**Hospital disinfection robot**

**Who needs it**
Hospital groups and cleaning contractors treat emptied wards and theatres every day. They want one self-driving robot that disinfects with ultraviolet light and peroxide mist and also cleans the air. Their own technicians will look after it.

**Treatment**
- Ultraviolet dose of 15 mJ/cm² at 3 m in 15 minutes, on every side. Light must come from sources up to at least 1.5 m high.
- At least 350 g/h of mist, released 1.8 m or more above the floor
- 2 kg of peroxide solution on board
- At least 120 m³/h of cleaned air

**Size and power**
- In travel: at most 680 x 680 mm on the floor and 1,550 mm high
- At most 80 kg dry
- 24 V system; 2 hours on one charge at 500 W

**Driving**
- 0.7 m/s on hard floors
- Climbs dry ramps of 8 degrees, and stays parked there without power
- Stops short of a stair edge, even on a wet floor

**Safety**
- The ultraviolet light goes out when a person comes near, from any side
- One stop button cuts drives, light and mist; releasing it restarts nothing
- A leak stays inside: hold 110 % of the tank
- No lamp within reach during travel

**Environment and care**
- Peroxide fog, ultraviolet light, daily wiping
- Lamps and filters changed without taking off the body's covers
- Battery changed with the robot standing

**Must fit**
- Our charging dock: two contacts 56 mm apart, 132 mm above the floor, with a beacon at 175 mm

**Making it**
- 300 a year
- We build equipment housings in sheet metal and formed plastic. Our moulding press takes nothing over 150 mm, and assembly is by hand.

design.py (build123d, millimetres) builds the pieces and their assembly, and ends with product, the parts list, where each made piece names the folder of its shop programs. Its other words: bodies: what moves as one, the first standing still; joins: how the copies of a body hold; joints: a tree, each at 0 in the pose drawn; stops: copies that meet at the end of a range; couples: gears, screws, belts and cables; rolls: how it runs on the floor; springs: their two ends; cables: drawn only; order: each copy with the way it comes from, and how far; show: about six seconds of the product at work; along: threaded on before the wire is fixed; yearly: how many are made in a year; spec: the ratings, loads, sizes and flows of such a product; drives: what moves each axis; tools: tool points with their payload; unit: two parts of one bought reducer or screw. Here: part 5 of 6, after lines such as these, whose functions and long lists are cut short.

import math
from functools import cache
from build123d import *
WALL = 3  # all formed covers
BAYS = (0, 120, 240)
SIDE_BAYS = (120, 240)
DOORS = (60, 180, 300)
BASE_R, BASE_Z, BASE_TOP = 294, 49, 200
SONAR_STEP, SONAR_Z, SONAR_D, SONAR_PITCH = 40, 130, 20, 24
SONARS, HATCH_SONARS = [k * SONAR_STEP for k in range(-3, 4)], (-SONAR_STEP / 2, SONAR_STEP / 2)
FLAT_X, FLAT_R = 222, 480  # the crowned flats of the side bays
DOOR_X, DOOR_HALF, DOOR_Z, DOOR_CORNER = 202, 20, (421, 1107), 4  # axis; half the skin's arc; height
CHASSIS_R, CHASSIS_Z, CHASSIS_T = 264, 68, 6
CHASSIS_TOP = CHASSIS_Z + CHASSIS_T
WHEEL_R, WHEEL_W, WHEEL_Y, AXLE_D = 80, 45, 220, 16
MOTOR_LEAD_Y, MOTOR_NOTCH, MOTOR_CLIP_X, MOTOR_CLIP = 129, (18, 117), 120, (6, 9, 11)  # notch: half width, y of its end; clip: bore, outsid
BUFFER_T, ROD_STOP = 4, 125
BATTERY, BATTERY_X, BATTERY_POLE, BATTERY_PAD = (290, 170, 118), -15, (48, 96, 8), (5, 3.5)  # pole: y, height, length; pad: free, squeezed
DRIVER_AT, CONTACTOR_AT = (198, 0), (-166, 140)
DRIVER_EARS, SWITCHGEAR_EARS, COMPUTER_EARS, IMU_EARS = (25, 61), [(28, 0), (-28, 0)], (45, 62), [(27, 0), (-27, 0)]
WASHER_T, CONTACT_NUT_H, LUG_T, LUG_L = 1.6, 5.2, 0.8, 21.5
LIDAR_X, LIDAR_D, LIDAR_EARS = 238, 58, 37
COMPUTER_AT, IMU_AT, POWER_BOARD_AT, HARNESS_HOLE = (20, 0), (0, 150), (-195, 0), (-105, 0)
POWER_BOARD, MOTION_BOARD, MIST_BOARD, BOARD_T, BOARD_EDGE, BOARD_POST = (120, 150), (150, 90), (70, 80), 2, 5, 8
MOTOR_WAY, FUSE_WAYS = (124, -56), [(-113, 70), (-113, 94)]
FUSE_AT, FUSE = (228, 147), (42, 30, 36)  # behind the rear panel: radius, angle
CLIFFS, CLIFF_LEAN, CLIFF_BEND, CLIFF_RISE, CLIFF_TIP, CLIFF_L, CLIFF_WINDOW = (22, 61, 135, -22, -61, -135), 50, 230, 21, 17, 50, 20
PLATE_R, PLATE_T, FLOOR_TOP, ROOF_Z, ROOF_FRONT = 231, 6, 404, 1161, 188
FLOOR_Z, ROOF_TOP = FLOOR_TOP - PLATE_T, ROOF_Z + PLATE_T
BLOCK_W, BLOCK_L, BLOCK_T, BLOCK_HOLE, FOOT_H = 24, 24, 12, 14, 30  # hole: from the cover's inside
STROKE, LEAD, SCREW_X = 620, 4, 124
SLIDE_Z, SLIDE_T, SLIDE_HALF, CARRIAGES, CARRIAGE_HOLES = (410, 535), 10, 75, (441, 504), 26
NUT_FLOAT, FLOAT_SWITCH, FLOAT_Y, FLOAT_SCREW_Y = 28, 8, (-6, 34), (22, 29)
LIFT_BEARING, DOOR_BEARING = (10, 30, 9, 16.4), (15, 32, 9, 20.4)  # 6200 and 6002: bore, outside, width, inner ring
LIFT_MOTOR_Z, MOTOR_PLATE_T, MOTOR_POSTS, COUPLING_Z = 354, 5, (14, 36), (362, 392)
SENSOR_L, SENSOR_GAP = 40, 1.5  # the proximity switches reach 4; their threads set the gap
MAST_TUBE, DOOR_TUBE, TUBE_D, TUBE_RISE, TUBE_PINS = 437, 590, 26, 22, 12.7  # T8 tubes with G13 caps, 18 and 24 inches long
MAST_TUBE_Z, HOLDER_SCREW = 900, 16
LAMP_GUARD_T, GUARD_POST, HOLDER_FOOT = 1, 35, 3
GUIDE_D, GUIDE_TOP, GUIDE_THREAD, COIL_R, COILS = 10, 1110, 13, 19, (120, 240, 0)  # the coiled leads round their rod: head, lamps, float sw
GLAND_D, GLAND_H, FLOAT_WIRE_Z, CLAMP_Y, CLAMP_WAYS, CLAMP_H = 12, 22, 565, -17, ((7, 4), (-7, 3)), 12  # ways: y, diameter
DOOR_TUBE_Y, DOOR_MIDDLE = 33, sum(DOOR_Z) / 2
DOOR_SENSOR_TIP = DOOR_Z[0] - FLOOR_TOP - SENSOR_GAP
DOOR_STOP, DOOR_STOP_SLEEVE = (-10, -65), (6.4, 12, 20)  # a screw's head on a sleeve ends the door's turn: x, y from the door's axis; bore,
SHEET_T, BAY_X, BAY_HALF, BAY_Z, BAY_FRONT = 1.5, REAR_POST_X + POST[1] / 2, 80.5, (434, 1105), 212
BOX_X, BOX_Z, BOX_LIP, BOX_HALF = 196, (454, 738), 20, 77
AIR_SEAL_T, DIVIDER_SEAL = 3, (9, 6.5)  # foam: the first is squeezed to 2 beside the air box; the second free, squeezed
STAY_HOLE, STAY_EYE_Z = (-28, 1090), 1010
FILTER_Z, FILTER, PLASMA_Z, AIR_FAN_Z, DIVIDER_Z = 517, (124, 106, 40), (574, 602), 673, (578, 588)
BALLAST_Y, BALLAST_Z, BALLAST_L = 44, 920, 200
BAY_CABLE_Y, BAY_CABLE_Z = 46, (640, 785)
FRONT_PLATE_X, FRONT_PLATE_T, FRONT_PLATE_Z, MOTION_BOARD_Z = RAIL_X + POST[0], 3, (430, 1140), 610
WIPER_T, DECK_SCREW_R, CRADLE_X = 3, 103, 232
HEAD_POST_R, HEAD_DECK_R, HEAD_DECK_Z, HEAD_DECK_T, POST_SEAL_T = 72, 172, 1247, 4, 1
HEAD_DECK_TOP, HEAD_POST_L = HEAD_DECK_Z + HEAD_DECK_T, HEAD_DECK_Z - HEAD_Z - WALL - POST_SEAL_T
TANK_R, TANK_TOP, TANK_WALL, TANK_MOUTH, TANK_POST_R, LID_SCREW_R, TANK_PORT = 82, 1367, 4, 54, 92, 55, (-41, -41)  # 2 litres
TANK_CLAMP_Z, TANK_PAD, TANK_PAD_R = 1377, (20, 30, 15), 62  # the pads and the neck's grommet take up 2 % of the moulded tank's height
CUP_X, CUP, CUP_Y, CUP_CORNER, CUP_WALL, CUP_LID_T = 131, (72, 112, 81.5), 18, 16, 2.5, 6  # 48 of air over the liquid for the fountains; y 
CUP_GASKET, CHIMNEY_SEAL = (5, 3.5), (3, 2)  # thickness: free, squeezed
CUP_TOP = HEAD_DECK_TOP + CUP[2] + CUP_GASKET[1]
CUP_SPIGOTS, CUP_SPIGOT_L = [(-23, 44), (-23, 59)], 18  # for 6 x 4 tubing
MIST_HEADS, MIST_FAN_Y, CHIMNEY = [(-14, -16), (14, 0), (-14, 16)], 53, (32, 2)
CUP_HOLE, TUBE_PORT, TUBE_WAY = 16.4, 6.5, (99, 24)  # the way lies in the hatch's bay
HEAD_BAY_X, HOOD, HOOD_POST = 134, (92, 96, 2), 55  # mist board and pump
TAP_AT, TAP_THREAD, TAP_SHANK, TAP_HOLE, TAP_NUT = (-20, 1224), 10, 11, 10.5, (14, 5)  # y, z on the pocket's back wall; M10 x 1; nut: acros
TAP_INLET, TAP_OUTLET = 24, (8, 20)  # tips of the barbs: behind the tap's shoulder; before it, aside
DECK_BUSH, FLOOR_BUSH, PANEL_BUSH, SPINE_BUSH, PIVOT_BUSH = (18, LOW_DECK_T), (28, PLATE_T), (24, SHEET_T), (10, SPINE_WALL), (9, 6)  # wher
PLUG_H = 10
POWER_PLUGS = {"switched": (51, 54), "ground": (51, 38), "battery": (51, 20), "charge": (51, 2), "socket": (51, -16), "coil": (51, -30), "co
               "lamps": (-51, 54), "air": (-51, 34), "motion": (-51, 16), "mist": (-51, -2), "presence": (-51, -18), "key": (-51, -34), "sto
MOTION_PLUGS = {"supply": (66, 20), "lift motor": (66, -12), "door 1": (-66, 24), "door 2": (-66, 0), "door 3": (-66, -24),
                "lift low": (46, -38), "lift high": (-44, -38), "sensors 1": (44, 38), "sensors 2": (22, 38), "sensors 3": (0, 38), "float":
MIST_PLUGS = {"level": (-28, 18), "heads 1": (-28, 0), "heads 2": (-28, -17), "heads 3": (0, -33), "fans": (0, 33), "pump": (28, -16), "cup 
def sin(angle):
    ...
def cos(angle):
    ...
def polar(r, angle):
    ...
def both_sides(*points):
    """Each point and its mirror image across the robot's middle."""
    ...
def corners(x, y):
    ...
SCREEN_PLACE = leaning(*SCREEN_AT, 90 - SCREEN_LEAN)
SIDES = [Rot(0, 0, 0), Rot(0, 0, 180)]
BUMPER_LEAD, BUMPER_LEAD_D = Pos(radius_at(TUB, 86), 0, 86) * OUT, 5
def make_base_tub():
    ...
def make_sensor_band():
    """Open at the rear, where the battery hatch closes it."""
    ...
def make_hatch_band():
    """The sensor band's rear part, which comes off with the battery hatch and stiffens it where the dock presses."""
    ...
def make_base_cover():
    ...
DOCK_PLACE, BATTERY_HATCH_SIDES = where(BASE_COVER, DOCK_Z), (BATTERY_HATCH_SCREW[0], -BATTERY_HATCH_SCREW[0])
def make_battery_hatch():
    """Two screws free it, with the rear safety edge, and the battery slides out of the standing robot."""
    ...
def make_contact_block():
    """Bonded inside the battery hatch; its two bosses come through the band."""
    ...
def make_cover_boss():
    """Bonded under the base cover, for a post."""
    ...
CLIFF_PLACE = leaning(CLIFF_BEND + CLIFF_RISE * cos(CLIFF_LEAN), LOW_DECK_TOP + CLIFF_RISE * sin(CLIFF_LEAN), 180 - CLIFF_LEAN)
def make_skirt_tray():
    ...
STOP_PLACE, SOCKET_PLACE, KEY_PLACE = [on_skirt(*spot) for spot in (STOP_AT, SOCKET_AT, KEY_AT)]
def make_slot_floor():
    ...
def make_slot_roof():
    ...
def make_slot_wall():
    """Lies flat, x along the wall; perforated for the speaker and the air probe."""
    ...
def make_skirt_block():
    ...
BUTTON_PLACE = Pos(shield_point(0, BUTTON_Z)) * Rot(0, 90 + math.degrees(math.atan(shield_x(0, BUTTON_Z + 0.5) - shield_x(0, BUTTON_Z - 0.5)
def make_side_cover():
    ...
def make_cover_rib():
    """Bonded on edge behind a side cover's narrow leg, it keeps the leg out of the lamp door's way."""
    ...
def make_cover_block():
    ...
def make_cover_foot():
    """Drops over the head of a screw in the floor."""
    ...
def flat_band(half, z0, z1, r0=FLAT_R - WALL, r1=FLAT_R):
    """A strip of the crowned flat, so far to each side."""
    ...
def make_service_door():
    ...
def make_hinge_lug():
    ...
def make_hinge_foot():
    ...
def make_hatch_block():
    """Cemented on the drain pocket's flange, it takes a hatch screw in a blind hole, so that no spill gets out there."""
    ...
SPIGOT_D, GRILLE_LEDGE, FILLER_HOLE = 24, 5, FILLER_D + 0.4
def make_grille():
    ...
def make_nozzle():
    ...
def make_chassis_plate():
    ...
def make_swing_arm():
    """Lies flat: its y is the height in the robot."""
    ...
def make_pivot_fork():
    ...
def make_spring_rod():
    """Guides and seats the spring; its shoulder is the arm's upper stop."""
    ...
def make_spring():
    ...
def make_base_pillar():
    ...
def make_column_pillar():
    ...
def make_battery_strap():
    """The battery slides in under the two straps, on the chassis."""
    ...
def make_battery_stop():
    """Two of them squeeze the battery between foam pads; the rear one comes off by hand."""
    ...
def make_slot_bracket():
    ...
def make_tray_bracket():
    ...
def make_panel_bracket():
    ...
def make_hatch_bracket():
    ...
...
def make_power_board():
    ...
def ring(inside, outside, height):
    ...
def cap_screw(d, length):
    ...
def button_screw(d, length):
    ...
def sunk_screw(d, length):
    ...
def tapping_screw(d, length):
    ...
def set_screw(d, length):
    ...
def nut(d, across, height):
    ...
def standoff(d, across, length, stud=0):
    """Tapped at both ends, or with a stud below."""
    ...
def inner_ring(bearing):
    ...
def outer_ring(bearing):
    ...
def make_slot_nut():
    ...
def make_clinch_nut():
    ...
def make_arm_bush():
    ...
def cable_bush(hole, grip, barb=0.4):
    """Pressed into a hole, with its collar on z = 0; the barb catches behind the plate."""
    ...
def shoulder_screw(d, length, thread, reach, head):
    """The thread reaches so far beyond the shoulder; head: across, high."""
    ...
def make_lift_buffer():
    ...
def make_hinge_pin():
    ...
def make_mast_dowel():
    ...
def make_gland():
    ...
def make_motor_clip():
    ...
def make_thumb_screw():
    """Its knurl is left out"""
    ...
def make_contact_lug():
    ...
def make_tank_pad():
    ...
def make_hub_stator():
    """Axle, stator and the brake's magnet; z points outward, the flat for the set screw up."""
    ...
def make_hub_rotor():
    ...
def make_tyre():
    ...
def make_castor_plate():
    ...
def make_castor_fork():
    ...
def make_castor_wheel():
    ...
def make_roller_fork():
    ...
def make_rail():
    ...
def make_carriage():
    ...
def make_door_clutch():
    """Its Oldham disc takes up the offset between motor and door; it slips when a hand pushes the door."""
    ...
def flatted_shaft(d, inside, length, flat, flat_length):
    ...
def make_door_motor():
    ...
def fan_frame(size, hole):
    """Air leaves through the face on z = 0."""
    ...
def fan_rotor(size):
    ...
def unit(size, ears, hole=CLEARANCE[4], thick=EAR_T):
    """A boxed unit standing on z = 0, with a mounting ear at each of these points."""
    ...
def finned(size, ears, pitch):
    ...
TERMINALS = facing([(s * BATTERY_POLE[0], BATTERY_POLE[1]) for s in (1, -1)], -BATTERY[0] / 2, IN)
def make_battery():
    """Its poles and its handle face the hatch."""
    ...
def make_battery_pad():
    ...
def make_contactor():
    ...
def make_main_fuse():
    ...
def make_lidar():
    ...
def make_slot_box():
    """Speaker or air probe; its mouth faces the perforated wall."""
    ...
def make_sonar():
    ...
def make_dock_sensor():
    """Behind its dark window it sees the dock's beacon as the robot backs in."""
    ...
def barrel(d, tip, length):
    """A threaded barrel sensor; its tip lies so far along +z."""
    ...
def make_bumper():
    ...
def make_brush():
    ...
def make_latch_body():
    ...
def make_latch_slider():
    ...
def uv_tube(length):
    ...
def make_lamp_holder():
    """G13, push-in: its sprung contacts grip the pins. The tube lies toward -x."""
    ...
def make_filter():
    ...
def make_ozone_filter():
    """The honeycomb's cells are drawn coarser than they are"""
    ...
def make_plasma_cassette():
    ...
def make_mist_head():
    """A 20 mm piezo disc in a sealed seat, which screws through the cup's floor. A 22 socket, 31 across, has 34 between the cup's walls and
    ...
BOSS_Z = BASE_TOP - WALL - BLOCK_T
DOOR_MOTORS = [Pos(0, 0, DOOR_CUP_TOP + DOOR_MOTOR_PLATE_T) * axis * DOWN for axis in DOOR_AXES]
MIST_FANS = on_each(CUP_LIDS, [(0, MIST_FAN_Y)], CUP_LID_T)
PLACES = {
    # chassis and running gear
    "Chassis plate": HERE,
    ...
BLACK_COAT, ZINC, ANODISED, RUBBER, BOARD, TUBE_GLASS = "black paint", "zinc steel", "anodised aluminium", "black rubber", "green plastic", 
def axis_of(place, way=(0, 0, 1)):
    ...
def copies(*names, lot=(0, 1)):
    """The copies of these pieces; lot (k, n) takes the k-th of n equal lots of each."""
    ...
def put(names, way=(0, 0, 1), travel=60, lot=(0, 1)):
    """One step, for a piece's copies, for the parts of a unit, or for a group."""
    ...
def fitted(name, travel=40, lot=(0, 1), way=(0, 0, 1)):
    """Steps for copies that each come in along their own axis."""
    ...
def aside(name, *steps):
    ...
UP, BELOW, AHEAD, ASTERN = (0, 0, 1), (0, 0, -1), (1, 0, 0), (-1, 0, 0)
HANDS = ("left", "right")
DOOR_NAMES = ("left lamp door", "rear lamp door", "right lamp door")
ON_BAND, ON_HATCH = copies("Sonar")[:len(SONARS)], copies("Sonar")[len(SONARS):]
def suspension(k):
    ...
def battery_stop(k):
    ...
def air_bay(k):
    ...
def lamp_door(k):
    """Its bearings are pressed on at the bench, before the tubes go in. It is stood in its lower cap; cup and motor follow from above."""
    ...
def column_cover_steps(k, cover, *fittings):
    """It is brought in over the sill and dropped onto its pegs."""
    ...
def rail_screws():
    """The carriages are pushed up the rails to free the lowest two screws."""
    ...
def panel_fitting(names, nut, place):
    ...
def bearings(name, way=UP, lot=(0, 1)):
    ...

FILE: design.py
ORDER = [step for steps in [
    put("Chassis plate"), put("Arm buffer"), suspension(0), suspension(1), fitted("Fork screw"), put("Spring"), put("Spring rod", UP, 120), fitted("Spring rod screw"),
    *[put(["Castor plate", "Castor fork", "Castor wheel"], BELOW, lot=(k, 4)) for k in range(4)], fitted("Castor screw", 10),
    *[put(["Anti-tip fork", "Anti-tip wheel"], BELOW, lot=(k, 2)) for k in range(2)], fitted("Anti-tip screw"), put("Motor lead clip"), fitted("Motor clip screw"),
    put("Battery strap"), fitted("Strap screw"), battery_stop(0), fitted("Battery stop screw"), put("Hatch bracket"), fitted("Hatch bracket screw"),
    put("Wheel driver"), put("Contactor"), fitted("Switchgear screw"),
    put("Base pillar"), fitted("Base pillar foot screw"),
    aside("base cover", put("Base cover"), put("Cover boss", BELOW), fitted("Cover post")), put("@base cover", UP, 220), fitted("Cover post screw"),
    aside("band", put("Sensor band"), fitted("Sonar", way=ASTERN)[:len(ON_BAND)]),
    aside("tub", put("Base tub"), put("Brush", BELOW), put("Bumper-1", AHEAD), put("@band")), put("Tub spacer", BELOW), put("@tub", BELOW, 170), fitted("Tub screw"),
    aside("deck", put("Lower deck"), fitted("Deck bush"), put("Column pillar"), fitted("Column pillar foot screw"), put("Tray bracket", BELOW), fitted("Tray bracket screw"), put("Skirt tray", BELOW), fitted("Tray screw")),
    put("@deck"), fitted("Base pillar head screw"),
    put("Computer"), put("Inertial unit"), put("Lidar"), put("Speaker"), put("Air probe"), put("Slot bracket"), put("Panel bracket"), put("Cliff bracket"), put("Main fuse"),
    fitted("Unit screw"), fitted("Bracket screw"), fitted("Cliff sensor", 24, way=BELOW), fitted("Cliff sensor nut", 32),
    fitted("Power board post"), put("Power board"), fitted("Power board screw"),
    aside("slot liner", put("Slot floor"), put("Slot wall"), put("Slot roof")), put("@slot liner", UP, 100), fitted("Slot screw"),
    aside("mast", put("Mast spine"), fitted("Spine bush"), fitted("Mast lamp holder"), fitted("Guard post"),
          aside("mast cap", put("Mast cap"), put("Lead clamp", BELOW), fitted("Lead clamp screw")), put("@mast cap"), fitted("Mast cap screw"),
          put("Mast sleeve", UP, 660), fitted("Sleeve screw"), fitted("Mast tube"), fitted("Lamp guard", way=AHEAD), fitted("Guard screw"),
          put("Mast nut plate", BELOW, 140), fitted("Mast dowel", 20, way=BELOW), put("Mast spacer", AHEAD)),
    aside("lift motor", put("Lift motor plate"), put(["Lift motor", "Lift motor shaft"], BELOW), fitted("Lift motor screw"), put("Motor spacer")),
    aside("skirt", put("Skirt"), fitted("Skirt block", way=ASTERN)),
    aside("column", put("Column floor"), fitted("Floor bush"), put("Lift buffer", lot=(0, 2)), put("Post", lot=(0, 2)), fitted("Post foot screw", lot=(0, 2)), put("Nut bar", UP, 780),
          *[put(["Rail", "Carriage"], ASTERN, lot=(k, 2)) for k in range(2)], rail_screws(),
          bearings("Lower lift bearing", lot=(0, 2)), bearings("Lower lift bearing", lot=(1, 2)), put("Lift bearing cap", lot=(0, 2)), fitted("Lift cap screw", lot=(0, 2)),
          put("Slide plate", ASTERN, 100), fitted("Carriage screw"), fitted("Floor gland"), put("Coil guide"), fitted("Coil guide screw"),
          [{"put": ["@mast"], "path": [[-9, 0, 0], [0, 0, 780]]}], fitted("Mast bolt", 80),
          put("Nut block", AHEAD, 100), fitted("Nut block screw", 60), put(["Lead screw", "Lead nut"], UP, 800), fitted("Lead nut screw", 60), put("Float switch"), fitted("Float switch screw"),
          fitted("Bearing nut"), put("Coupling", BELOW), put("@lift motor", BELOW), fitted("Motor plate screw", 60),
          fitted("Coupling screw"), put("Post", lot=(1, 2)), fitted("Post foot screw", lot=(1, 2)), put("Hinge foot"), fitted("Hinge foot screw"),
          put("Door sensor", BELOW), fitted("Door sensor nut"), put("@skirt", UP, 950), fitted("Skirt screw"),
          panel_fitting(["Stop button body", "Stop button head"], "Stop button nut", STOP_PLACE)),
    put("@column", UP, 200), fitted("Column pillar head screw"),
    put("Door bearing cap"), fitted("Door cap screw"), put("Door stop sleeve"), fitted("Door stop screw"), fitted("Cover peg"),
    *[put(slot_nut, UP, 760) for slot_nut in copies("Slot nut")],
    aside("top bearing", put("Lift bearing cap", lot=(1, 2)), bearings("Upper lift bearing")), put("@top bearing"),  # pressed by its inner ring, while that lies open
    aside("roof", put("Column roof"), put("Lift buffer", BELOW, lot=(1, 2)), put("Presence sensor"), fitted("Presence sensor screw")),
    put("@roof"), fitted("Post head screw"), fitted("Lift cap screw", lot=(1, 2)),
    put("Front plate", AHEAD, 100), fitted("Front plate screw"), put("Lift sensor", AHEAD), fitted("Lift sensor nut"),
    fitted("Motion board post"), put("Motion board", AHEAD), fitted("Motion board screw"), fitted("Column socket"), fitted("Column socket screw"),
    air_bay(0), air_bay(1), lamp_door(0), lamp_door(1), lamp_door(2),
    column_cover_steps(1, "Side cover-1"), column_cover_steps(2, "Side cover-2"),
    column_cover_steps(0, "Front cover", put("Camera cradle", ASTERN), put("Camera", ASTERN), fitted("Camera screw"), panel_fitting("Power button", "Power button nut", BUTTON_PLACE)),
    fitted("Cover screw"), put("Mast wiper"), put("Deck spacer"),
    aside("top", put("Top deck"), fitted("Touchscreen", way=BELOW)), put("@top", UP, 120), fitted("Deck screw"),
    aside("tap", put("Drain tap"), fitted("Tap seal", way=BELOW)),
    aside("bowl", put("Head bowl"), put("Drain pocket"), put("Hatch block"), panel_fitting("@tap", "Tap nut", DRAIN_PLACE), fitted("Hose stopper", 60),
          put("Head hatch", BELOW), fitted("Hatch screw")),
    put("@bowl"), fitted("Head gland"), put("Post seal"), fitted("Head post"),
    aside("mister", put("Head deck"), fitted("Head bush"), put("Tank post"), fitted("Tank post screw"), put("Mist cup"), fitted("Mist head", 100), put("Cup spacer"),
          put("Hose clip", BELOW), put("Pump"), put("Level sensor"), fitted("Head unit screw"), put("Cup gasket"),
          *[aside(f"cup lid {k + 1}", put("Cup lid", lot=(k, 3)), put("Chimney", lot=(k, 3))) + put(f"@cup lid {k + 1}") for k in range(3)], fitted("Cup screw", 70),
          *[put(["Mist fan frame", "Mist fan rotor"], lot=(k, 3)) for k in range(3)], fitted("Mist fan screw"),
          fitted("Mist board post"), put("Mist board"), fitted("Hood post"), put("Board hood", AHEAD), fitted("Mist board screw", 12)),
    put("@mister"), fitted("Head deck screw"), aside("tank", put("Tank"), fitted("Tank outlet"), put("Tank grommet")), put("@tank", UP, 150),
    aside("clamp", put("Tank clamp"), put("Tank pad", BELOW)), put("@clamp"), fitted("Tank clamp screw"), put("Head rim", UP, 110),
    aside("lid", put("Head lid"), fitted("Grille"), fitted("Nozzle"), fitted("Chimney seal"), put("Filler neck", BELOW)), put("@lid", UP, 100), fitted("Lid screw"),
    aside("cap", put("Filler cap"), put("Cap seal", BELOW)), put("@cap"),
    aside("rear", put("Rear panel"), panel_fitting("Charging socket", "Socket nut", SOCKET_PLACE), panel_fitting("Key switch", "Key switch nut", KEY_PLACE)),
    put("@rear", ASTERN), fitted("Rear panel screw"),
    put("Battery", ASTERN, 440), battery_stop(1), fitted("Battery thumb screw", 15),
    aside("battery hatch", put("Battery hatch"), put("Hatch band", ASTERN), fitted("Sonar", way=ASTERN)[len(ON_BAND):], put("Dock sensor", axis_of(SIDES[1] * DOCK_PLACE)), put("Bumper-2", ASTERN),
          put("Contact block", AHEAD), *[fitted(name) for name in ("Charge contact", "Contact washer", "Contact nut", "Contact lug", "Lug spring washer", "Lug nut")]),
    put("@battery hatch", ASTERN, 150), fitted("Battery hatch screw"),
] for step in steps]


# ---------------------------------------------------------------- cables and tubing
RED, GREY_LEAD, PTFE, TUBING = "#b02418 rubber", "grey rubber", "white plastic", "clear"


def cable(d, finish, *stations, turn=0):
    """Straight runs between the points, bent at three diameters or more; a body's name carries the points after it."""
    body, bodies, points = "base", [], []
    for station in stations:
        if isinstance(station, str):
            body = station
        else:
            bodies.append(body)
            points.append(Vector(station.position if isinstance(station, Location) else station).rotate(Axis.Z, turn))
    ways = [(b - a).normalized() for a, b in zip(points, points[1:])]
    through = [(bodies[0], points[0], ways[0])]
    for k in range(1, len(points) - 1):
        half = ways[k - 1].get_angle(ways[k]) / 2
        leg = max(3.2 * d * sin(half) / cos(half), 1)
        through += [(bodies[k], points[k] - ways[k - 1] * leg, ways[k - 1]), (bodies[k], points[k] + ways[k] * leg, ways[k])]
    through.append((bodies[-1], points[-1], ways[-1]))
    return {"d": d, "finish": finish, "through": [[name, [round(v, 2) for v in p], [round(v, 3) for v in way]] for name, p, way in through]}


def turned_by(angle, *points):
    return [Vector(p).rotate(Axis.Z, angle) for p in points]


def sweep_round(r, z, start, end):
    """Points along a level arc about the robot's axis."""
    count = max(round(abs(end - start) / 20), 1)
    return [(*polar(r, start + (end - start) * k / count), z) for k in range(count + 1)]


def into(board_place, spot, rise):
    """The last two points of a cable that drops into a board's connector."""
    return [board_place * Pos(*spot, BOARD_T + PLUG_H + z) for z in (rise, 0)]


def power(plug, rise=20):
    return into(PLACES["Power board"][0], POWER_PLUGS[plug], rise)


def motion(plug, rise=16):
    return into(PLACES["Motion board"][0], MOTION_PLUGS[plug], rise)

def mist(plug, rise=14):
    return into(PLACES["Mist board"][0], MIST_PLUGS[plug], rise)


def riser(start, y, top, x=HARNESS_HOLE[0] - 4):
    """Up from a point beside the battery, across over it inside the neck, and through the lower deck."""
    return [start, (x, y, start[2]), (x, y, top)]


def coiled(d, finish, angle, below, above):
    """A lead that is coiled from its gland in the floor up the guide rod, inside the mast's spine."""
    count, (low, high) = 4 * COIL_TURNS, COIL_Z
    rise, turns = (high - low) / count, []
    for k in range(1, count):
        spot, way = Vector(*polar(COIL_R, angle + 90 * k), low + rise * k), Vector(*polar(math.pi / 2 * COIL_R, angle + 90 * (k + 1)), rise).normalized()
        turns.append(["base" if k < count / 2 else "head", [round(v, 2) for v in spot], [round(v, 3) for v in way]])
    end = polar(COIL_R, angle)
    lower, upper = cable(d, finish, *below, (*end, UNDER_FLOOR - 12), (*end, low - COIL_R)), cable(d, finish, "head", (*end, high + COIL_R), (*end, high + 1.5 * COIL_R), *above)
    return {**lower, "through": lower["through"] + turns + upper["through"]}


# Each coil holds 3640 of lead. It spans 630 with the head down and 1250 with it up, when it is still 36 across and free of its rod.
COIL_Z, COIL_TURNS = (446, 1076), 30
PORT_X, UNDER_FLOOR = COMPUTER_AT[0] - 65, 384
PLUS, MINUS = [(PLACES["Battery"][0] * pole * Pos(0, 0, BATTERY_POLE[2])).position for pole in TERMINALS]
STUD_TOP, DRIVER_TOP, LANE_Y = CHASSIS_TOP + 64, CHASSIS_TOP + 38, 93  # the lanes lie beside the battery, out of its way
STUD_IN, STUD_OUT = [(CONTACTOR_AT[0] + x, CONTACTOR_AT[1]) for x in (-11, 11)]


def cliff_lead(angle):
    return [Rot(0, 0, angle) * CLIFF_PLACE * Pos(0, 0, CLIFF_TIP - CLIFF_L - back) for back in (0, 14)]


def sonar_lead(k, side):
    """Out of a sonar's end and along the band, clear of the wheels."""
    return [PLACES["Sonar"][k] * Pos(BASE_R - 15, side * (26 + run), SONAR_Z) for run in (0, 20)]


def base_cables():
    cables = [
        cable(7, RED, PLUS, (-191, PLUS.Y, PLUS.Z), (-191, LANE_Y, PLUS.Z), (-124, LANE_Y, PLUS.Z), (-124, LANE_Y, 208), (*FUSE_WAYS[0], 245), (*FUSE_WAYS[0], 333), (-165, 70, 333),
              FUSE_PLACE * Pos(-12, 8, 64), FUSE_PLACE * Pos(-12, 8, FUSE[2])),  # battery to fuse
        cable(7, RED, FUSE_PLACE * Pos(-FUSE[0] / 2, -8, 26), FUSE_PLACE * Pos(-30, -8, 26), (-137, 119, 297), (*FUSE_WAYS[1], 297), (*FUSE_WAYS[1], 178),
              (*STUD_IN, 178), (*STUD_IN, STUD_TOP)),  # fuse to contactor
        cable(7, RED, (*STUD_OUT, STUD_TOP), (*STUD_OUT, 165), (120, 130, 165), (185, 30, 150), (185, 30, DRIVER_TOP)),  # contactor to wheel driver
        cable(7, RUBBER, MINUS, (-191, MINUS.Y, MINUS.Z), (-191, -LANE_Y, MINUS.Z), (140, -LANE_Y, MINUS.Z), (199, -45, MINUS.Z), (199, -45, DRIVER_TOP)),  # battery to wheel driver
        cable(5, RED, FUSE_PLACE * Pos(-12, -8, FUSE[2]), FUSE_PLACE * Pos(-12, -8, 56), (-175, 60, 325), *power("battery", 36)),
        cable(5, RED, (STUD_OUT[0] + 3, STUD_OUT[1], STUD_TOP - 4), (-98, LANE_Y, STUD_TOP - 4), *riser((-98, LANE_Y, 216), 21, 317, -98), *power("switched", 28)),
        cable(5, RUBBER, MINUS + (0, 0, 6), (-188, MINUS.Y, 178), (-188, -LANE_Y, 178), (-98, -LANE_Y, 178), *riser((-98, -LANE_Y, 212), 11, 309, -100), *power("ground")),
        cable(3, GREY_LEAD, (CONTACTOR_AT[0] + 21, 126, 110), (-104, LANE_Y, 110), (-88, LANE_Y, 110), *riser((-88, LANE_Y, 204), -8, 309), *power("coil")),
        cable(4, GREY_LEAD, (170, -20, DRIVER_TOP), (170, -20, 135), (142, -19, 160), (142, -19, 200), (-92, -19, 200), (-92, -19, 290), (PORT_X, -19, 290)),  # CAN
        cable(3, RUBBER, (170, -12, DRIVER_TOP), (170, -12, 135), (142, -12, 160), (142, -12, 200), (-124, -12, 200), (-124, -12, 338), (-215, -8, 338),
              KEY_PLACE * Pos(0, 3, -36), KEY_PLACE * Pos(0, 3, -26)),  # the brakes' release
        cable(4, GREY_LEAD, *sonar_lead(len(SONARS) - 1, 1), (-90, 150, SONAR_Z), (-62, 110, SONAR_Z), *riser((-62, 110, 216), -10, 282, -86), (PORT_X, -10, 282)),
        cable(4, GREY_LEAD, BUMPER_LEAD, (DRIVER_AT[0] + 35, 0, 86)),  # front safety edge
    ]
    clip_z = CHASSIS_TOP + MOTOR_CLIP[1] / 2
    for hand, side in zip(HANDS, (1, -1)):  # a motor's lead rises from its axle in the chassis' notch, and arches over to its clip
        y = side * MOTOR_LEAD_Y
        cables += [cable(6, RUBBER, f"{hand} arm", (0, side * 150, WHEEL_R), (0, y, WHEEL_R), (0, y, 128), "base", (50, y, 128), (90, y, clip_z), (150, y, clip_z), (198, side * 78, 90), (198, side * 54, 90)),
                   cable(3, GREY_LEAD, *cliff_lead(side * CLIFFS[0]), (150, side * 77, 315), (MOTOR_WAY[0], side * 61, 315), (MOTOR_WAY[0], side * 61, 222), (150, side * 45, 212),
                         (160, side * 40, 180), (220, side * 36, 135), (220, side * 36, DRIVER_TOP))]
        cables += [cable(3, GREY_LEAD, *cliff_lead(side * a), *sweep_round(210, 315, side * a, side * b)[1:-1], *cliff_lead(side * b)[::-1]) for a, b in zip(CLIFFS[:2], CLIFFS[1:])]
    return cables + [cable(3, GREY_LEAD, *sonar_lead(k, 1), (*polar(BASE_R - 8, angle + SONAR_STEP / 2), SONAR_Z), *sonar_lead(k + 1, -1)[::-1]) for k, angle in enumerate(SONARS[:-1])]


def hatch_cables():
    """The battery hatch's leads leave it on the right, in a loop that lets it be set down beside the opening."""
    def slack(z):
        return [(-232, -84, z), (-222, -140, z), (-150, -205, z), (-118, -175, z)]
    left, right, dock = len(SONARS), len(SONARS) + 1, [SIDES[1] * DOCK_PLACE * Pos(0, 0, -16 - run) for run in (0, 14)]
    cables = [cable(3, GREY_LEAD, *sonar_lead(left, 1), *[Pos(0, 2, 0) * spot for spot in dock[::-1]]),
              cable(3, GREY_LEAD, *sonar_lead(right, -1), *[Pos(0, -2, 0) * spot for spot in dock[::-1]]),
              cable(3, GREY_LEAD, *sonar_lead(right, 1), (-205, -130, SONAR_Z), (-135, -125, SONAR_Z), (-125, -165, SONAR_Z), *sonar_lead(0, -1)[::-1]),
              cable(4, GREY_LEAD, SIDES[1] * BUMPER_LEAD, (-250, 0, 86), *slack(86), (-150, -130, 95), (-140, -LANE_Y, 112), (150, -LANE_Y, 112), (150, -4, 128), (206, -4, 128), (206, -4, DRIVER_TOP))]
    for lug, side, finish in zip(PLACES["Contact lug"], (-1, 1), (RED, RUBBER)):
        end, z, x = (lug * Pos(LUG_L, 0, 2)).position, 96 - 2 * side, -111 + 2 * side
        cables.append(cable(3, finish, end, (end.X, end.Y, z), *slack(z), (x, -104, z), *riser((x, -104, 226), 2 * side, 322, x - 4), *[spot * Pos(0, side * 2.5, 0) for spot in power("charge", 33)]))
    return cables


def deck_cables():
    cables = [
        cable(4, RUBBER, *power("computer", 16)[::-1], (-90, -30, 305), (PORT_X, -30, 305)),
        cable(4, GREY_LEAD, *power("control", 16)[::-1], (-90, -40, 305), (PORT_X, -40, 305)),
        cable(4, GREY_LEAD, (85, -40, 290), (190, -36, 290), (194, -10, 290), (LIDAR_X - 30, -10, 290)),
        cable(3, GREY_LEAD, (0, 55, 280), (0, IMU_AT[1] - 20, 280)),
        cable(4, RUBBER, STOP_PLACE * Pos(0, 0, -44), STOP_PLACE * Pos(0, 0, -58), (-215, -84, 304), (-246, -76, 310), *power("stop", 22)),
        cable(3, RUBBER, KEY_PLACE * Pos(0, 0, -26), KEY_PLACE * Pos(0, 0, -38), (-236, -18, 312), *power("key", 22)),
        cable(4, RUBBER, SOCKET_PLACE * Pos(0, 0, -28), SOCKET_PLACE * Pos(0, 0, -44), (-205, 40, 313), *power("socket", 24)),
    ]
    for box, side in zip(SLOT_BOXES, (1, -1)):
        cables.append(cable(4, GREY_LEAD, (40, side * 55, 290), (40, side * 80, 290), box * Pos(0, 35, 21), box * Pos(0, 15, 21)))
    return cables


def front_cables():
    x, sensor_end = FRONT_WAY[0], FRONT_PLATE_X + FRONT_PLATE_T + SENSOR_L - LIFT_SENSOR_TIP
    cables = [
        cable(6, RUBBER, *power("motion", 58)[::-1], (-60, 62, 346), (80, 56, 346), (150, 52, 376), (x - 2, 6, 376), (x - 2, 6, 440), (212, 20, 500), *motion("supply", 23)),
        cable(5, RUBBER, (SCREW_X, -18, 235), (*MOTOR_WAY, 235), (*MOTOR_WAY, 296), (175, -4, 330), (175, -4, 372), (x - 6, -4, 384), (x - 6, -4, 430), (208, -12, 480), *motion("lift motor", 19)),
        cable(3, GREY_LEAD, (sensor_end, 0, LIFT_SENSORS[0][1]), (222, 0, LIFT_SENSORS[0][1]), (222, -38, 525), (205, -38, 542), *motion("lift low")),
        cable(3, GREY_LEAD, (sensor_end, 0, LIFT_SENSORS[1][1]), (205, 0, LIFT_SENSORS[1][1]), (205, -38, 1040), *motion("lift high")),
    ]
    def socket_lead(y, side):
        return [COLUMN_SOCKET_PLACE * Pos(-side * (COLUMN_SOCKET[0] / 2 + run), y, 16) for run in (0, 40)]
    cables += [  # the column's harness and the reset lead plug in behind the rear panel; camera, button and screen at the column's socket
        cable(6, GREY_LEAD, (PORT_X, -49, 305), (-78, -49, 305), (-78, -66, 345), (100, -66, 345), (160, -34, 345), (176, -24, 376), (x + 6, -2, 376), (x + 6, -2, 425), (216, -22, 470), (216, -22, 700), *socket_lead(-18, -1)[::-1]),
        cable(3, RUBBER, *power("reset", 62)[::-1], (-78, -70, 351), (100, -70, 351), (168, -38, 351), (x + 3, -8, 378), (x + 3, -8, 425), (214, -28, 470), (214, -28, 700), *socket_lead(-24, -1)[::-1]),
        cable(4, GREY_LEAD, *socket_lead(0, -1), (CRADLE_X - 18, 0, 760), (CRADLE_X - 18, 0, 680), (CRADLE_X - 3, 0, 680)),
        cable(4, GREY_LEAD, *socket_lead(6, 1), (208, 6, 970), BUTTON_PLACE * Pos(0, 0, -48), BUTTON_PLACE * Pos(0, 0, -32)),
        cable(4, GREY_LEAD, *socket_lead(20, 1), (205, 20, 1085), SCREEN_PLACE * Pos(25, 20, -28), SCREEN_PLACE * Pos(25, 20, -13)),
    ]
    tail = (DOOR_X - 55, 12.2, DOOR_MOTORS[0].position.Z + 12.5)
    for plug, angle, side, on_roof in (("door 1", 60, 1, []), ("door 3", 300, -1, []), ("door 2", 180, 1, sweep_round(127, 1171.5, 45, 150))):
        lane = 8 * (plug == "door 2")
        cables.append(cable(4, RUBBER, *motion(plug)[::-1], (205, side * (50 - lane), 760), (180, side * (76 - lane), 820), (180, side * (76 - lane), 1115), (150, side * (96 - lane), 1140), (150, side * (96 - lane), 1185),
                            *on_roof, *turned_by(angle, *[(tail[0], -side * (tail[1] + run), tail[2]) for run in (16, 0)])))
    for k, angle in enumerate(DOORS):  # the two sensors of a door share a lead
        end, z = FLOOR_TOP + DOOR_SENSOR_TIP - SENSOR_L, 368
        shut, opened = [place * Pos(0, 0, end) for place in DOOR_SENSORS[2 * k:2 * k + 2]]
        way = {60: sweep_round(165, z, 45, 34), 180: sweep_round(150, z, 176, 110) + sweep_round(158, z, 90, 34), 300: sweep_round(165, z, -62, -34)}[angle]
        cables += [cable(3, GREY_LEAD, shut, shut * Pos(0, 0, z - end), opened * Pos(0, 0, z - end), opened),
                   cable(3, GREY_LEAD, opened, opened * Pos(0, 0, z - end), *way, (160, (52, 56, -52)[k], 376), (x - 9 + 3 * k, (2, -1, -9)[k], 384), (x - 9 + 3 * k, (2, -1, -9)[k], 420), (205, 38, 470), *motion(f"sensors {k + 1}"))]
    return cables


def down_the_bay(bay, lane, z):
    """From a panel's cable hole, down behind it and through the floor."""
    x, y = BAY_WAY[0] + lane[0], BAY_WAY[1] + lane[1]
    return turned_by(bay, (135, y, z), (x, y, z), (x, y, UNDER_FLOOR + lane[0] + lane[1] / 2 - 4))


def bay_cables():
    cables, foot, low, high = [], BALLAST_Z - BALLAST_L / 2, *BAY_CABLE_Z
    for bay, side in zip(SIDE_BAYS, (1, -1)):
        cables += [cable(4, RUBBER, *turned_by(bay, (135, 40, foot)), *down_the_bay(bay, (-3, -6), high - 3), (-130, side * 30, 345), *power("lamps", 50)),
                   cable(4, RUBBER, (135, BALLAST_Y - 20, foot + 20), (135, 20 - BALLAST_Y, foot + 20), turn=bay),
                   cable(4, RUBBER, *turned_by(bay, (135, 46, PLASMA_Z[1])), *down_the_bay(bay, (5, 0), low), (-130, side * 20, 335), *power("air", 42)),
                   cable(4, RUBBER, *turned_by(bay, (BOX_X - SHEET_T - AIR_FAN[1], 52, low)), *down_the_bay(bay, (5, 6), low), (-130, side * 15, 329), *power("air", 36))]
    for bay, hand in zip(SIDE_BAYS, HANDS):  # a service door's stay: steel rope, 950 between its crimped stops, whose slack lies on the air box
        (y, top), rest, eye = STAY_HOLE, BOX_Z[1] + 2, FLAT_X - WALL - BLOCK_HOLE
        cables.append(cable(1.5, "stainless steel", (BAY_X, y, top), (154, y, top), (154, y, rest), (154, 70, rest), (186, 70, rest), (186, -68, rest), (eye, 0, rest + 30),
                            f"{hand} service door", (eye, 0, STAY_EYE_Z + BLOCK_T), turn=bay))
    low_holder, high_holder = DOOR_MIDDLE - DOOR_TUBE / 2 - 10.2, DOOR_MIDDLE + DOOR_TUBE / 2 + 10.2
    for door, angle, bay, lane, ballast_y in zip(DOOR_NAMES, DOORS, (120, 120, 240), ((-3, 0), (-3, 6), (-3, 6)), (-40, 52, 52)):
        start = [(135, ballast_y, foot)] + [(135, ballast_y, high + 4), (150, 10, high + 4)] * (ballast_y < 0)
        cables.append(cable(4, PTFE, *turned_by(bay, *start), *down_the_bay(bay, lane, high + 3), *turned_by(angle, (150, 0, 380), (DOOR_X, 0, 380), (DOOR_X, 0, 398)), door,
                            *turned_by(angle, (DOOR_X, 0, 432), (DOOR_X, 0, 446), (190, DOOR_TUBE_Y, 446), (190, DOOR_TUBE_Y, low_holder))))
        for side in (1, -1):
            cables.append(cable(2.5, PTFE, door, (200, side * (DOOR_TUBE_Y - 14), low_holder + 5), (206, side * 3, low_holder + 5), (206, side * 3, high_holder - 5), (200, side * (DOOR_TUBE_Y - 14), high_holder - 5), turn=angle))
        cables.append(cable(2.5, PTFE, door, (190, DOOR_TUBE_Y - 14, low_holder + 5), (190, 14 - DOOR_TUBE_Y, low_holder + 5), turn=angle))
    return cables


def radar_cables():
    """One lead joins the six sensors' contacts in a row."""
    def lead(k, y):
        return [RADARS[k] * Pos(-RADAR[0] / 2 - run, y, z) for run, z in ((0, 16), (30, 16), (76, 4))]
    x, y = BAY_WAY[0] + 5, BAY_WAY[1] - 6
    return [cable(3, GREY_LEAD, *lead(0, -4), *turned_by(SIDE_BAYS[0], (150, y, 1182), (150, y, 1135), (x, y, 1120), (x, y, UNDER_FLOOR - 14)), (-130, 8, 340), *power("presence", 44)),
            *[cable(3, GREY_LEAD, *lead(k, 4), *sweep_round(136, ROOF_TOP + 4, a + 15, b - 15), *lead(k + 1, -4)[::-1]) for k, (a, b) in enumerate(zip(RADAR_ANGLES, RADAR_ANGLES[1:]))]]


def mast_cables():
    foot, reach = BALLAST_Z - BALLAST_L / 2, MAST_TUBE / 2
    def to_holder(angle, side, y=1):
        hole, holder = MAST_TUBE_Z + side * (reach + 36), MAST_TUBE_Z + side * (reach + 10.2)
        return turned_by(angle, (37, y, hole), (62, y, hole), (62, math.copysign(9, y), holder))
    head, lamps, switch = COILS
    (lamp_y, _), (switch_y, _), z = *CLAMP_WAYS, SPINE_TOP - CLAMP_H / 2
    x, over = FRONT_WAY[0] - 7, SLIDE_Z[1] + 3.5
    cables = [coiled(4, PTFE, lamps, [*turned_by(240, (135, -40, foot), (135, -40, BAY_CABLE_Z[1] + 4), (150, 10, BAY_CABLE_Z[1] + 4)), *down_the_bay(240, (-3, 0), BAY_CABLE_Z[1] + 3)],
                     [(-20, CLAMP_Y + lamp_y, 1130), (-20, CLAMP_Y + lamp_y, z), (14, CLAMP_Y + lamp_y, z), *to_holder(0, 1, -1.4)]),
              coiled(6, RUBBER, head, [*power("mist", 22)[::-1], (-205, -2, 311), (-160, -2, 360), (-60, 10, 366)],
                     [(0, 0, 1150), (0, 0, 1229), (*HEAD_WAYS[1], 1229), (*HEAD_WAYS[1], 1293), *mist("supply", 22)]),
              coiled(3, GREY_LEAD, switch, [*motion("float")[::-1], (205, -46, 500), (x, 7, 420), (x, 7, 388), (150, 22, 388), (60, 22, 380)],
                     [(10, -22, 1124), (-16, CLAMP_Y + switch_y, 1140), (-16, CLAMP_Y + switch_y, z), (22, CLAMP_Y + switch_y, z), (41, -8, 1110), (41, -8, 610),
                      (32, 0, FLOAT_WIRE_Z), (62, 0, FLOAT_WIRE_Z), (70, 14, over), (105, 32, over), (104, 32, FLOAT_Z + FLOAT_SWITCH)])]
    for angle in BAYS:
        cables.append(cable(2.5, PTFE, "head", *to_holder(angle, 1, 2)[::-1], *turned_by(angle, (41, 8, 1120), (41, 8, 680)), *to_holder(angle, -1)))
    return cables + [cable(2.5, PTFE, "head", *to_holder(0, 1, 2)[:0:-1], (25, 2, MAST_TUBE_Z + reach + 36), *to_holder(angle, 1, -1.4)) for angle in SIDE_BAYS]


def head_cables():
    def over_the_cups(plug, lane, angle):
        """Out from under the hood, and round the tank above the cups' lids."""
        out, r, z = (118 + 4 * lane, HOOD[1] / 2 + 12), 102 + 4 * (lane % 3), CUP_TOP + CUP_LID_T + 5 + 4 * (lane // 3)
        return [*mist(plug, 36)[::-1], (*out, 1307), (*out, z), *sweep_round(r, z, 40, angle)]
    stud, low, (x, y) = HEAD_DECK_TOP + CUP_WALL - 12, 1231, HEAD_WAYS[0]
    cables = []
    for k, (angle, way) in enumerate(zip(DOORS, ([], [(-50, 50, 1240), (40, 44, 1240)], [(96, -10, 1238)]))):
        first = (CUP_X + MIST_HEADS[0][0], MIST_HEADS[0][1] * (1, 1, -1)[k])
        lane = (x + 3.5 * (k - 1), y)
        cables.append(cable(3, RUBBER, "head", *turned_by(angle, (*first, stud), (*first, low)), *way, (*lane, 1235), (*lane, 1286 + 4 * k), *mist(f"heads {k + 1}", 15 + 4 * k)))
        cables += [cable(3, RUBBER, "head", *[(CUP_X + 0.8 * u, 0.8 * v, z) for (u, v), z in ((a, stud), (a, low), (b, low), (b, stud))], turn=angle) for a, b in zip(MIST_HEADS, MIST_HEADS[1:])]
        fan = [MIST_FANS[k] * Pos(-MIST_FAN[0] / 2 - run, 0, MIST_FAN[1] / 2) for run in (12, 0)]
        cables.append(cable(3, RUBBER, "head", *over_the_cups("fans", k, angle + 18), *fan))
    for lane, plug, sensor, angle in zip((3, 4, 5), ("level", "cup level", "cup level"), LEVEL_PLACES, (127, 75, 195)):
        cables.append(cable(3, GREY_LEAD, "head", *over_the_cups(plug, lane, angle), sensor * Pos(0, 0, 100), sensor * Pos(0, 0, LEVEL_SENSOR[2])))
    return cables + [cable(3, RUBBER, "head", *over_the_cups("pump", 6, 250), PUMP_PLACE * Pos(0, 48, 100), PUMP_PLACE * Pos(0, 48, 20), PUMP_PLACE * Pos(0, 25, 20))]


def tubing():
    """Tank, pump, the three cups in a row, drain tap, and the drain hose, which is drawn out through the hatch.
    The pump runs until the sensor of either of two cups reads 25 mm over the mist heads; a broken lead reads as full."""
    tip, z = HEAD_DECK_TOP - CUP_SPIGOT_L, 1212
    def spigot(k, n):
        return [CUPS[k] * Pos(*CUP_SPIGOTS[n], level) for level in (tip, z)]
    def through_the_deck(side):
        way = [HATCH_SIDE * Pos(TUBE_WAY[0], TUBE_WAY[1] + 3.5 * side, level) for level in (1333, z)]
        return [PUMP_PLACE * Pos(0, 9 * side, 58), PUMP_PLACE * Pos(0, 9 * side, 82), *way]
    runs = [[*through_the_deck(-1), (*TANK_PORT, z), (*TANK_PORT, HEAD_DECK_TOP - 16)],
            [*through_the_deck(1), (30, -86, z), *spigot(2, 0)[::-1]],
            [*spigot(2, 1), *sweep_round(92, z, 0, 50), *spigot(0, 0)[::-1]],
            [*spigot(0, 1), *sweep_round(92, z, 120, 175), *spigot(1, 0)[::-1]],
            [*spigot(1, 1), HATCH_SIDE * Pos(62, -62, z), *[DRAIN_PLACE * Pos(0, 0, -TAP_INLET - run) for run in (20, 0)]],
            [*[DRAIN_PLACE * Pos(0, y, TAP_OUTLET[0]) for y in (TAP_OUTLET[1], HOSE_Y - TAP_AT[0])], *on_each([HATCH_SIDE], both_sides((HOSE_X, HOSE_Y)), HOSE_Z), STOPPER_PLACE * Pos(0, 0, 13)]]
    return [cable(6, TUBING, "head", *run) for run in runs]


# Rails, all from the 24 V battery (29.4 V when full) through its 40 A main fuse, which is also its isolator, on leads of 6 mm2 or more. There is no mains on board.
# - Logic, fused 3 A, through the key switch: the 12 V 3 A converter for the computer, which feeds lidar, camera, screen, inertial unit, speaker, air probe,
#   sonars and dock sensor (2.6 A in all); and 5 V for the power board's controller. One RS-485 port commands the three boards, the other sonars and dock sensor.
# - Stop circuit: both contacts of the stop button feed a relay that holds itself and feeds the contactor's coil and the six presence sensors (0.25 A). It drops on a stop,
#   when the computer falls silent for 1.6 s, or when the lamps' relay sticks; only the power button's second contact sets it again.
# - Charging, fused 10 A: 8 A from the dock's contacts or the socket, each through an ideal diode of its own (0.2 W), so that neither is fed by the battery or the other.
#   Both are sensed, and the robot doesn't drive off with its cord.
# - Behind the contactor: the wheel driver (hub motors, their encoders and brakes, cliff sensors, safety edges; CAN to the computer), and on the power board
#   lamps (fused 15 A, four ballasts, 10.5 A; their relay's coil hangs on the stop circuit, behind the six presence sensors' contacts),
#   air (5 A, a transistor, fans and plasma cassettes, 3 A),
#   the motion board (5 A: H-bridges for the lift motor and three door motors, the lift's encoder, eight proximity switches and the float switch, 4 A) and
#   the mist board (3 A: nine mist heads, three fans, pump, three level sensors, 2.3 A).
# - Brakes: the wheel driver's two brake outputs (24 V, 0.45 A each) lift them through the motors' leads, so they close whenever the contactor opens or the battery is flat.
#   The key's third position, in which all else is off, feeds them from the logic fuse through the driver's release input, for pushing the robot by hand.
# So the stop button cuts every drive, lamp and mist head and brakes the wheels while the computer stays on, and releasing it starts nothing.
# On each board, plugs with unlike pins differ in series or pin count.
CABLES = base_cables() + hatch_cables() + deck_cables() + front_cables() + bay_cables() + radar_cables() + mast_cables() + head_cables() + tubing()

if __name__ == "__main__":
    castor_plate = make_castor_plate()
    castor_fork = make_castor_fork()
    castor_wheel = make_castor_wheel()
    button_6x8 = button_screw(6, 8)
    pivot_fork = make_pivot_fork()
    swing_arm = make_swing_arm()
    arm_bush = make_arm_bush()
    pivot_bolt = shoulder_screw(10, 40, 8, 13, (16, 7))
    hub_motor_stator = make_hub_stator()
    hub_motor_rotor = make_hub_rotor()
    tyre = make_tyre()
    axle_nut = nut(16, 24, 8)
    set_6x16 = set_screw(6, 16)
    arm_buffer = ring(11.2, 24, BUFFER_T)
    spring = make_spring()
    spring_rod = make_spring_rod()
    cap_6x16 = cap_screw(6, 16)
    battery_strap = make_battery_strap()
    battery_pad = make_battery_pad()
    button_5x8 = button_screw(5, 8)
    roller_fork = make_roller_fork()
    motor_clip = make_motor_clip()
    battery_stop_piece = make_battery_stop()
    thumb_screw = make_thumb_screw()
    hatch_bracket = make_hatch_bracket()
    cap_4x8 = cap_screw(4, 8)
    cliff_sensor = barrel(12, CLIFF_TIP, CLIFF_L)
    cliff_sensor_nut = nut(12, 17, 4)
    base_pillar = make_base_pillar()
    cap_8x20 = cap_screw(8, 20)
    cover_post = standoff(5, 8, BOSS_Z - CHASSIS_TOP, 10)
    cap_5x16 = cap_screw(5, 16)
    tub_spacer = ring(5.3, 10, CHASSIS_Z - BASE_Z - WALL)
    button_5x25 = button_screw(5, 25)
    bumper = make_bumper()
    sonar = make_sonar()
    charge_contact = make_charge_contact()
    contact_washer = ring(6.4, 18, WASHER_T)
    contact_nut = nut(6, 10, CONTACT_NUT_H)
    contact_lug = make_contact_lug()
    spring_washer = ring(6.4, 11.8, WASHER_T)
    cover_boss = make_cover_boss()
    column_pillar = make_column_pillar()
    tray_bracket = make_tray_bracket()
    button_4x8 = button_screw(4, 8)
    slot_bracket = make_slot_bracket()
    panel_bracket = make_panel_bracket()
    power_board_post = standoff(3, 5.5, BOARD_POST, 4)
    cap_3x6 = cap_screw(3, 6)
    slot_wall = make_slot_wall()
    floor_bush = cable_bush(*FLOOR_BUSH)
    post = make_post()
    cap_5x20 = cap_screw(5, 20)
    nut_bar = make_nut_bar()

    rail = make_rail()
    carriage = make_carriage()
    cap_4x14 = cap_screw(4, 14)
    lower_lift_bearing_inner_ring = inner_ring(LIFT_BEARING)
    lower_lift_bearing_outer_ring = outer_ring(LIFT_BEARING)
    lift_bearing_cap = make_lift_bearing_cap()
    cap_4x25 = cap_screw(4, 25)
    lift_buffer = make_lift_buffer()
    cap_6x55 = cap_screw(6, 55)
    lead_nut_screw = shoulder_screw(5, 40, 4, 8, (9, 4))
    set_4x6 = set_screw(4, 6)
    cap_4x10 = cap_screw(4, 10)
    motor_spacer = ring(5.3, 10, FLOOR_Z - LIFT_MOTOR_Z - MOTOR_PLATE_T)
    cap_5x50 = cap_screw(5, 50)
    slot_nut = make_slot_nut()
    lift_sensor = barrel(8, LIFT_SENSOR_TIP, SENSOR_L)
    lift_sensor_nut = nut(8, 13, 4)
    sunk_5x20 = sunk_screw(5, 20)
    spine_bush = cable_bush(*SPINE_BUSH)
    mast_lamp_holder = make_lamp_holder()
    guard_post = standoff(3, 5.5, GUARD_POST, 6)
    lamp_guard = make_lamp_guard()
    mast_tube = uv_tube(MAST_TUBE)
    sunk_6x20 = sunk_screw(6, 20)
    sunk_6x60 = sunk_screw(6, 60)
    bay_panel = make_bay_panel()
    panel_bush = cable_bush(*PANEL_BUSH)
    button_4x6 = button_screw(4, 6)
    ballast = unit((BALLAST_L, 40, 30), BALLAST_EARS, 4)
    tapping_3_5x9_5 = tapping_screw(3.5, 9.5)
    plasma_cassette = make_plasma_cassette()
    air_box = make_air_box()
    air_fan_frame = fan_frame(AIR_FAN, 4.4)
    air_fan_rotor = fan_rotor(AIR_FAN)
    air_fan_nut = nut(4, 7, 3.2)
    filter_piece = make_filter()
    filter_nut = make_clinch_nut()
    air_divider = make_air_divider()
    divider_seal = flat_band(DIVIDER_HALF, *DIVIDER_Z, DIVIDER_R, DIVIDER_R + DIVIDER_SEAL[0])
    air_seal = make_air_seal()
    hinge_foot = make_hinge_foot()
    tapping_3_5x16 = tapping_screw(3.5, 16)
    service_door = make_service_door()
    hinge_lug = make_hinge_lug()
    stay_eye = make_cover_block()
    hinge_pin = make_hinge_pin()
    latch_body = make_latch_body()
    latch_slider = make_latch_slider()
    lower_door_bearing_inner_ring = inner_ring(DOOR_BEARING)
    lower_door_bearing_outer_ring = outer_ring(DOOR_BEARING)
    door_bearing_cap = make_door_bearing_cap()
    cap_4x16 = cap_screw(4, 16)
    door_sensor = barrel(8, DOOR_SENSOR_TIP, SENSOR_L)
    door_stop_sleeve = ring(*DOOR_STOP_SLEEVE)
    cap_6x30 = cap_screw(6, 30)
    door_skin = make_door_skin()
    door_rib = make_door_rib()
    door_spine = make_door_spine()
    reflector = make_reflector()
    tapping_2_9x9_5 = tapping_screw(2.9, 9.5)
    button_3x8 = button_screw(3, 8)
    door_holder_nut = nut(3, 5.5, 2.4)
    door_tube = uv_tube(DOOR_TUBE)
    door_end_plate = make_door_end_plate()
    cap_6x8 = cap_screw(6, 8)
    door_target_nut = nut(6, 10, 3.2)
    lower_pivot = make_lower_pivot()
    pivot_bush = cable_bush(*PIVOT_BUSH, barb=0)
    upper_pivot = make_upper_pivot()
    sunk_4x8 = sunk_screw(4, 8)
    door_motor = make_door_motor()
    door_motor_shaft = flatted_shaft(6, 20, 15, 5.5, 12)
    door_bearing_cup = make_door_bearing_cup()
    skirt_block = make_skirt_block()
    button_4x16 = button_screw(4, 16)
    cap_4x6 = cap_screw(4, 6)
    side_cover = make_side_cover()
    cover_foot = make_cover_foot()
    deck_spacer = ring(4.3, 8, WIPER_T)
    button_4x12 = button_screw(4, 12)
    hatch_block = make_hatch_block()
    head_post = standoff(5, 10, HEAD_POST_L, 10)
    head_bush = cable_bush(*DECK_BUSH)
    tank_post = standoff(5, 8, TANK_CLAMP_Z - HEAD_DECK_TOP)
    cap_5x12 = cap_screw(5, 12)
    mist_cup = make_mist_cup()
    mist_head = make_mist_head()
    cup_spacer = standoff(4, 7, CUP_TOP - HEAD_DECK_TOP, 6)
    cup_lid = make_cup_lid()
    cup_gasket = make_cup_gasket()
    chimney = make_chimney()
    mist_fan_frame = fan_frame(MIST_FAN, 3.4)
    mist_fan_rotor = fan_rotor(MIST_FAN)
    tapping_2_9x16 = tapping_screw(2.9, 16)
    level_sensor = unit(LEVEL_SENSOR, LEVEL_EAR)
    button_5x12 = button_screw(5, 12)
    grille = make_grille()
    nozzle = make_nozzle()
    chimney_seal = ring(SPIGOT_D, 36, CHIMNEY_SEAL[0])
    sunk_3x6 = sunk_screw(3, 6)
    sunk_5x14 = sunk_screw(5, 14)
    cliff_bracket = make_cliff_bracket()
    gland = make_gland()
    presence_sensor = unit(RADAR, RADAR_EARS)
    cap_4x18 = cap_screw(4, 18)
    mast_dowel = make_mast_dowel()
    cap_3x16 = cap_screw(3, 16)
    ozone_filter = make_ozone_filter()
    cap_4x55 = cap_screw(4, 55)
    door_motor_plate = make_door_motor_plate()
    sunk_3x8 = sunk_screw(3, 8)
    door_clutch = make_door_clutch()
    set_4x10 = set_screw(4, 10)
    cover_rib = make_cover_rib()
    post_seal = ring(5.3, 10, POST_SEAL_T)
    hose_clip = ring(4.6, 7.6, 5)  # drawn with the wall of the tubing under it
    hood_post = standoff(3, 5.5, HOOD_POST, 6)
    tank_pad = make_tank_pad()
    assembly = Compound(children=[
        PLACES["Chassis plate"][0] * make_chassis_plate(),  # Chassis plate-1
        *[place * castor_plate for place in PLACES["Castor plate"]],  # Castor plate
        *[place * castor_fork for place in PLACES["Castor fork"]],  # Castor fork
        *[place * castor_wheel for place in PLACES["Castor wheel"]],  # Castor wheel
        *[place * button_6x8 for place in PLACES["Castor screw"]],  # Castor screw
        *[place * roller_fork for place in PLACES["Anti-tip fork"]],  # Anti-tip fork
        *[place * castor_wheel for place in PLACES["Anti-tip wheel"]],  # Anti-tip wheel
        *[place * button_6x8 for place in PLACES["Anti-tip screw"]],  # Anti-tip screw
        *[place * pivot_fork for place in PLACES["Pivot fork"]],  # Pivot fork
        *[place * sunk_5x14 for place in PLACES["Fork screw"]],  # Fork screw
        *[place * swing_arm for place in PLACES["Swing arm"]],  # Swing arm
        *[place * arm_bush for place in PLACES["Arm bush"]],  # Arm bush
        *[place * pivot_bolt for place in PLACES["Pivot bolt"]],  # Pivot bolt
        *[place * hub_motor_stator for place in PLACES["Hub motor stator"]],  # Hub motor stator
        *[place * hub_motor_rotor for place in PLACES["Hub motor rotor"]],  # Hub motor rotor
        *[place * tyre for place in PLACES["Tyre"]],  # Tyre
        *[place * axle_nut for place in PLACES["Axle nut"]],  # Axle nut
        *[place * set_6x16 for place in PLACES["Axle set screw"]],  # Axle set screw
        *[place * arm_buffer for place in PLACES["Arm buffer"]],  # Arm buffer
        *[place * spring for place in PLACES["Spring"]],  # Spring
        *[place * spring_rod for place in PLACES["Spring rod"]],  # Spring rod
        *[place * cap_6x16 for place in PLACES["Spring rod screw"]],  # Spring rod screw
        *[place * motor_clip for place in PLACES["Motor lead clip"]],  # Motor lead clip
        *[place * cap_4x8 for place in PLACES["Motor clip screw"]],  # Motor clip screw
        PLACES["Battery"][0] * make_battery(),  # Battery-1
        *[place * battery_strap for place in PLACES["Battery strap"]],  # Battery strap
        *[place * button_5x8 for place in PLACES["Strap screw"]],  # Strap screw
        *[place * battery_stop_piece for place in PLACES["Battery stop"]],  # Battery stop
        *[place * battery_pad for place in PLACES["Battery pad"]],  # Battery pad
        *[place * button_5x8 for place in PLACES["Battery stop screw"]],  # Battery stop screw
        *[place * thumb_screw for place in PLACES["Battery thumb screw"]],  # Battery thumb screw
        *[place * hatch_bracket for place in PLACES["Hatch bracket"]],  # Hatch bracket
        *[place * cap_4x10 for place in PLACES["Hatch bracket screw"]],  # Hatch bracket screw
        PLACES["Wheel driver"][0] * finned((70, 108, 38), corners(*DRIVER_EARS), 7),  # Wheel driver-1
        PLACES["Contactor"][0] * make_contactor(),  # Contactor-1
        *[place * cap_4x8 for place in PLACES["Switchgear screw"]],  # Switchgear screw
        *[place * base_pillar for place in PLACES["Base pillar"]],  # Base pillar
        *[place * cap_8x20 for place in PLACES["Base pillar foot screw"]],  # Base pillar foot screw
        *[place * cover_post for place in PLACES["Cover post"]],  # Cover post
        *[place * cap_5x16 for place in PLACES["Cover post screw"]],  # Cover post screw
        PLACES["Base tub"][0] * make_base_tub(),  # Base tub-1
        *[place * tub_spacer for place in PLACES["Tub spacer"]],  # Tub spacer
        *[place * button_5x25 for place in PLACES["Tub screw"]],  # Tub screw
        *[place * bumper for place in PLACES["Bumper"]],  # Bumper
        PLACES["Brush"][0] * make_brush(),  # Brush-1
        PLACES["Sensor band"][0] * make_sensor_band(),  # Sensor band-1
        *[place * sonar for place in PLACES["Sonar"]],  # Sonar
        PLACES["Battery hatch"][0] * make_battery_hatch(),  # Battery hatch-1
        PLACES["Hatch band"][0] * make_hatch_band(),  # Hatch band-1
        *[place * button_4x8 for place in PLACES["Battery hatch screw"]],  # Battery hatch screw
        PLACES["Dock sensor"][0] * make_dock_sensor(),  # Dock sensor-1
        PLACES["Contact block"][0] * make_contact_block(),  # Contact block-1
        *[place * charge_contact for place in PLACES["Charge contact"]],  # Charge contact
        *[place * contact_washer for place in PLACES["Contact washer"]],  # Contact washer
        *[place * contact_nut for place in PLACES["Contact nut"]],  # Contact nut
        *[place * contact_lug for place in PLACES["Contact lug"]],  # Contact lug
        *[place * spring_washer for place in PLACES["Lug spring washer"]],  # Lug spring washer
        *[place * contact_nut for place in PLACES["Lug nut"]],  # Lug nut
        PLACES["Base cover"][0] * make_base_cover(),  # Base cover-1
        *[place * cover_boss for place in PLACES["Cover boss"]],  # Cover boss
        PLACES["Lower deck"][0] * make_lower_deck(),  # Lower deck-1
        *[place * head_bush for place in PLACES["Deck bush"]],  # Deck bush
        *[place * column_pillar for place in PLACES["Column pillar"]],  # Column pillar
        *[place * cap_6x16 for place in PLACES["Column pillar foot screw"]],  # Column pillar foot screw
        *[place * tray_bracket for place in PLACES["Tray bracket"]],  # Tray bracket
        *[place * cap_4x8 for place in PLACES["Tray bracket screw"]],  # Tray bracket screw
        PLACES["Skirt tray"][0] * make_skirt_tray(),  # Skirt tray-1
        *[place * button_4x8 for place in PLACES["Tray screw"]],  # Tray screw
        *[place * cap_8x20 for place in PLACES["Base pillar head screw"]],  # Base pillar head screw
        PLACES["Computer"][0] * finned((130, 110, 50), corners(*COMPUTER_EARS), 8),  # Computer-1
        PLACES["Inertial unit"][0] * unit((40, 40, 20), IMU_EARS),  # Inertial unit-1
        PLACES["Lidar"][0] * make_lidar(),  # Lidar-1
        PLACES["Speaker"][0] * make_slot_box(),  # Speaker-1
        PLACES["Air probe"][0] * make_slot_box(),  # Air probe-1
        *[place * slot_bracket for place in PLACES["Slot bracket"]],  # Slot bracket
        *[place * panel_bracket for place in PLACES["Panel bracket"]],  # Panel bracket
        *[place * cliff_bracket for place in PLACES["Cliff bracket"]],  # Cliff bracket
        *[place * cliff_sensor for place in PLACES["Cliff sensor"]],  # Cliff sensor
        *[place * cliff_sensor_nut for place in PLACES["Cliff sensor nut"]],  # Cliff sensor nut
        PLACES["Main fuse"][0] * make_main_fuse(),  # Main fuse-1
        *[place * cap_4x8 for place in PLACES["Unit screw"]],  # Unit screw
        *[place * cap_4x8 for place in PLACES["Bracket screw"]],  # Bracket screw
        *[place * power_board_post for place in PLACES["Power board post"]],  # Power board post
        PLACES["Power board"][0] * make_power_board(),  # Power board-1
        *[place * cap_3x6 for place in PLACES["Power board screw"]],  # Power board screw
        PLACES["Slot floor"][0] * make_slot_floor(),  # Slot floor-1
        *[place * slot_wall for place in PLACES["Slot wall"]],  # Slot wall
        PLACES["Slot roof"][0] * make_slot_roof(),  # Slot roof-1
        *[place * button_4x8 for place in PLACES["Slot screw"]],  # Slot screw
        PLACES["Column floor"][0] * make_column_floor(),  # Column floor-1
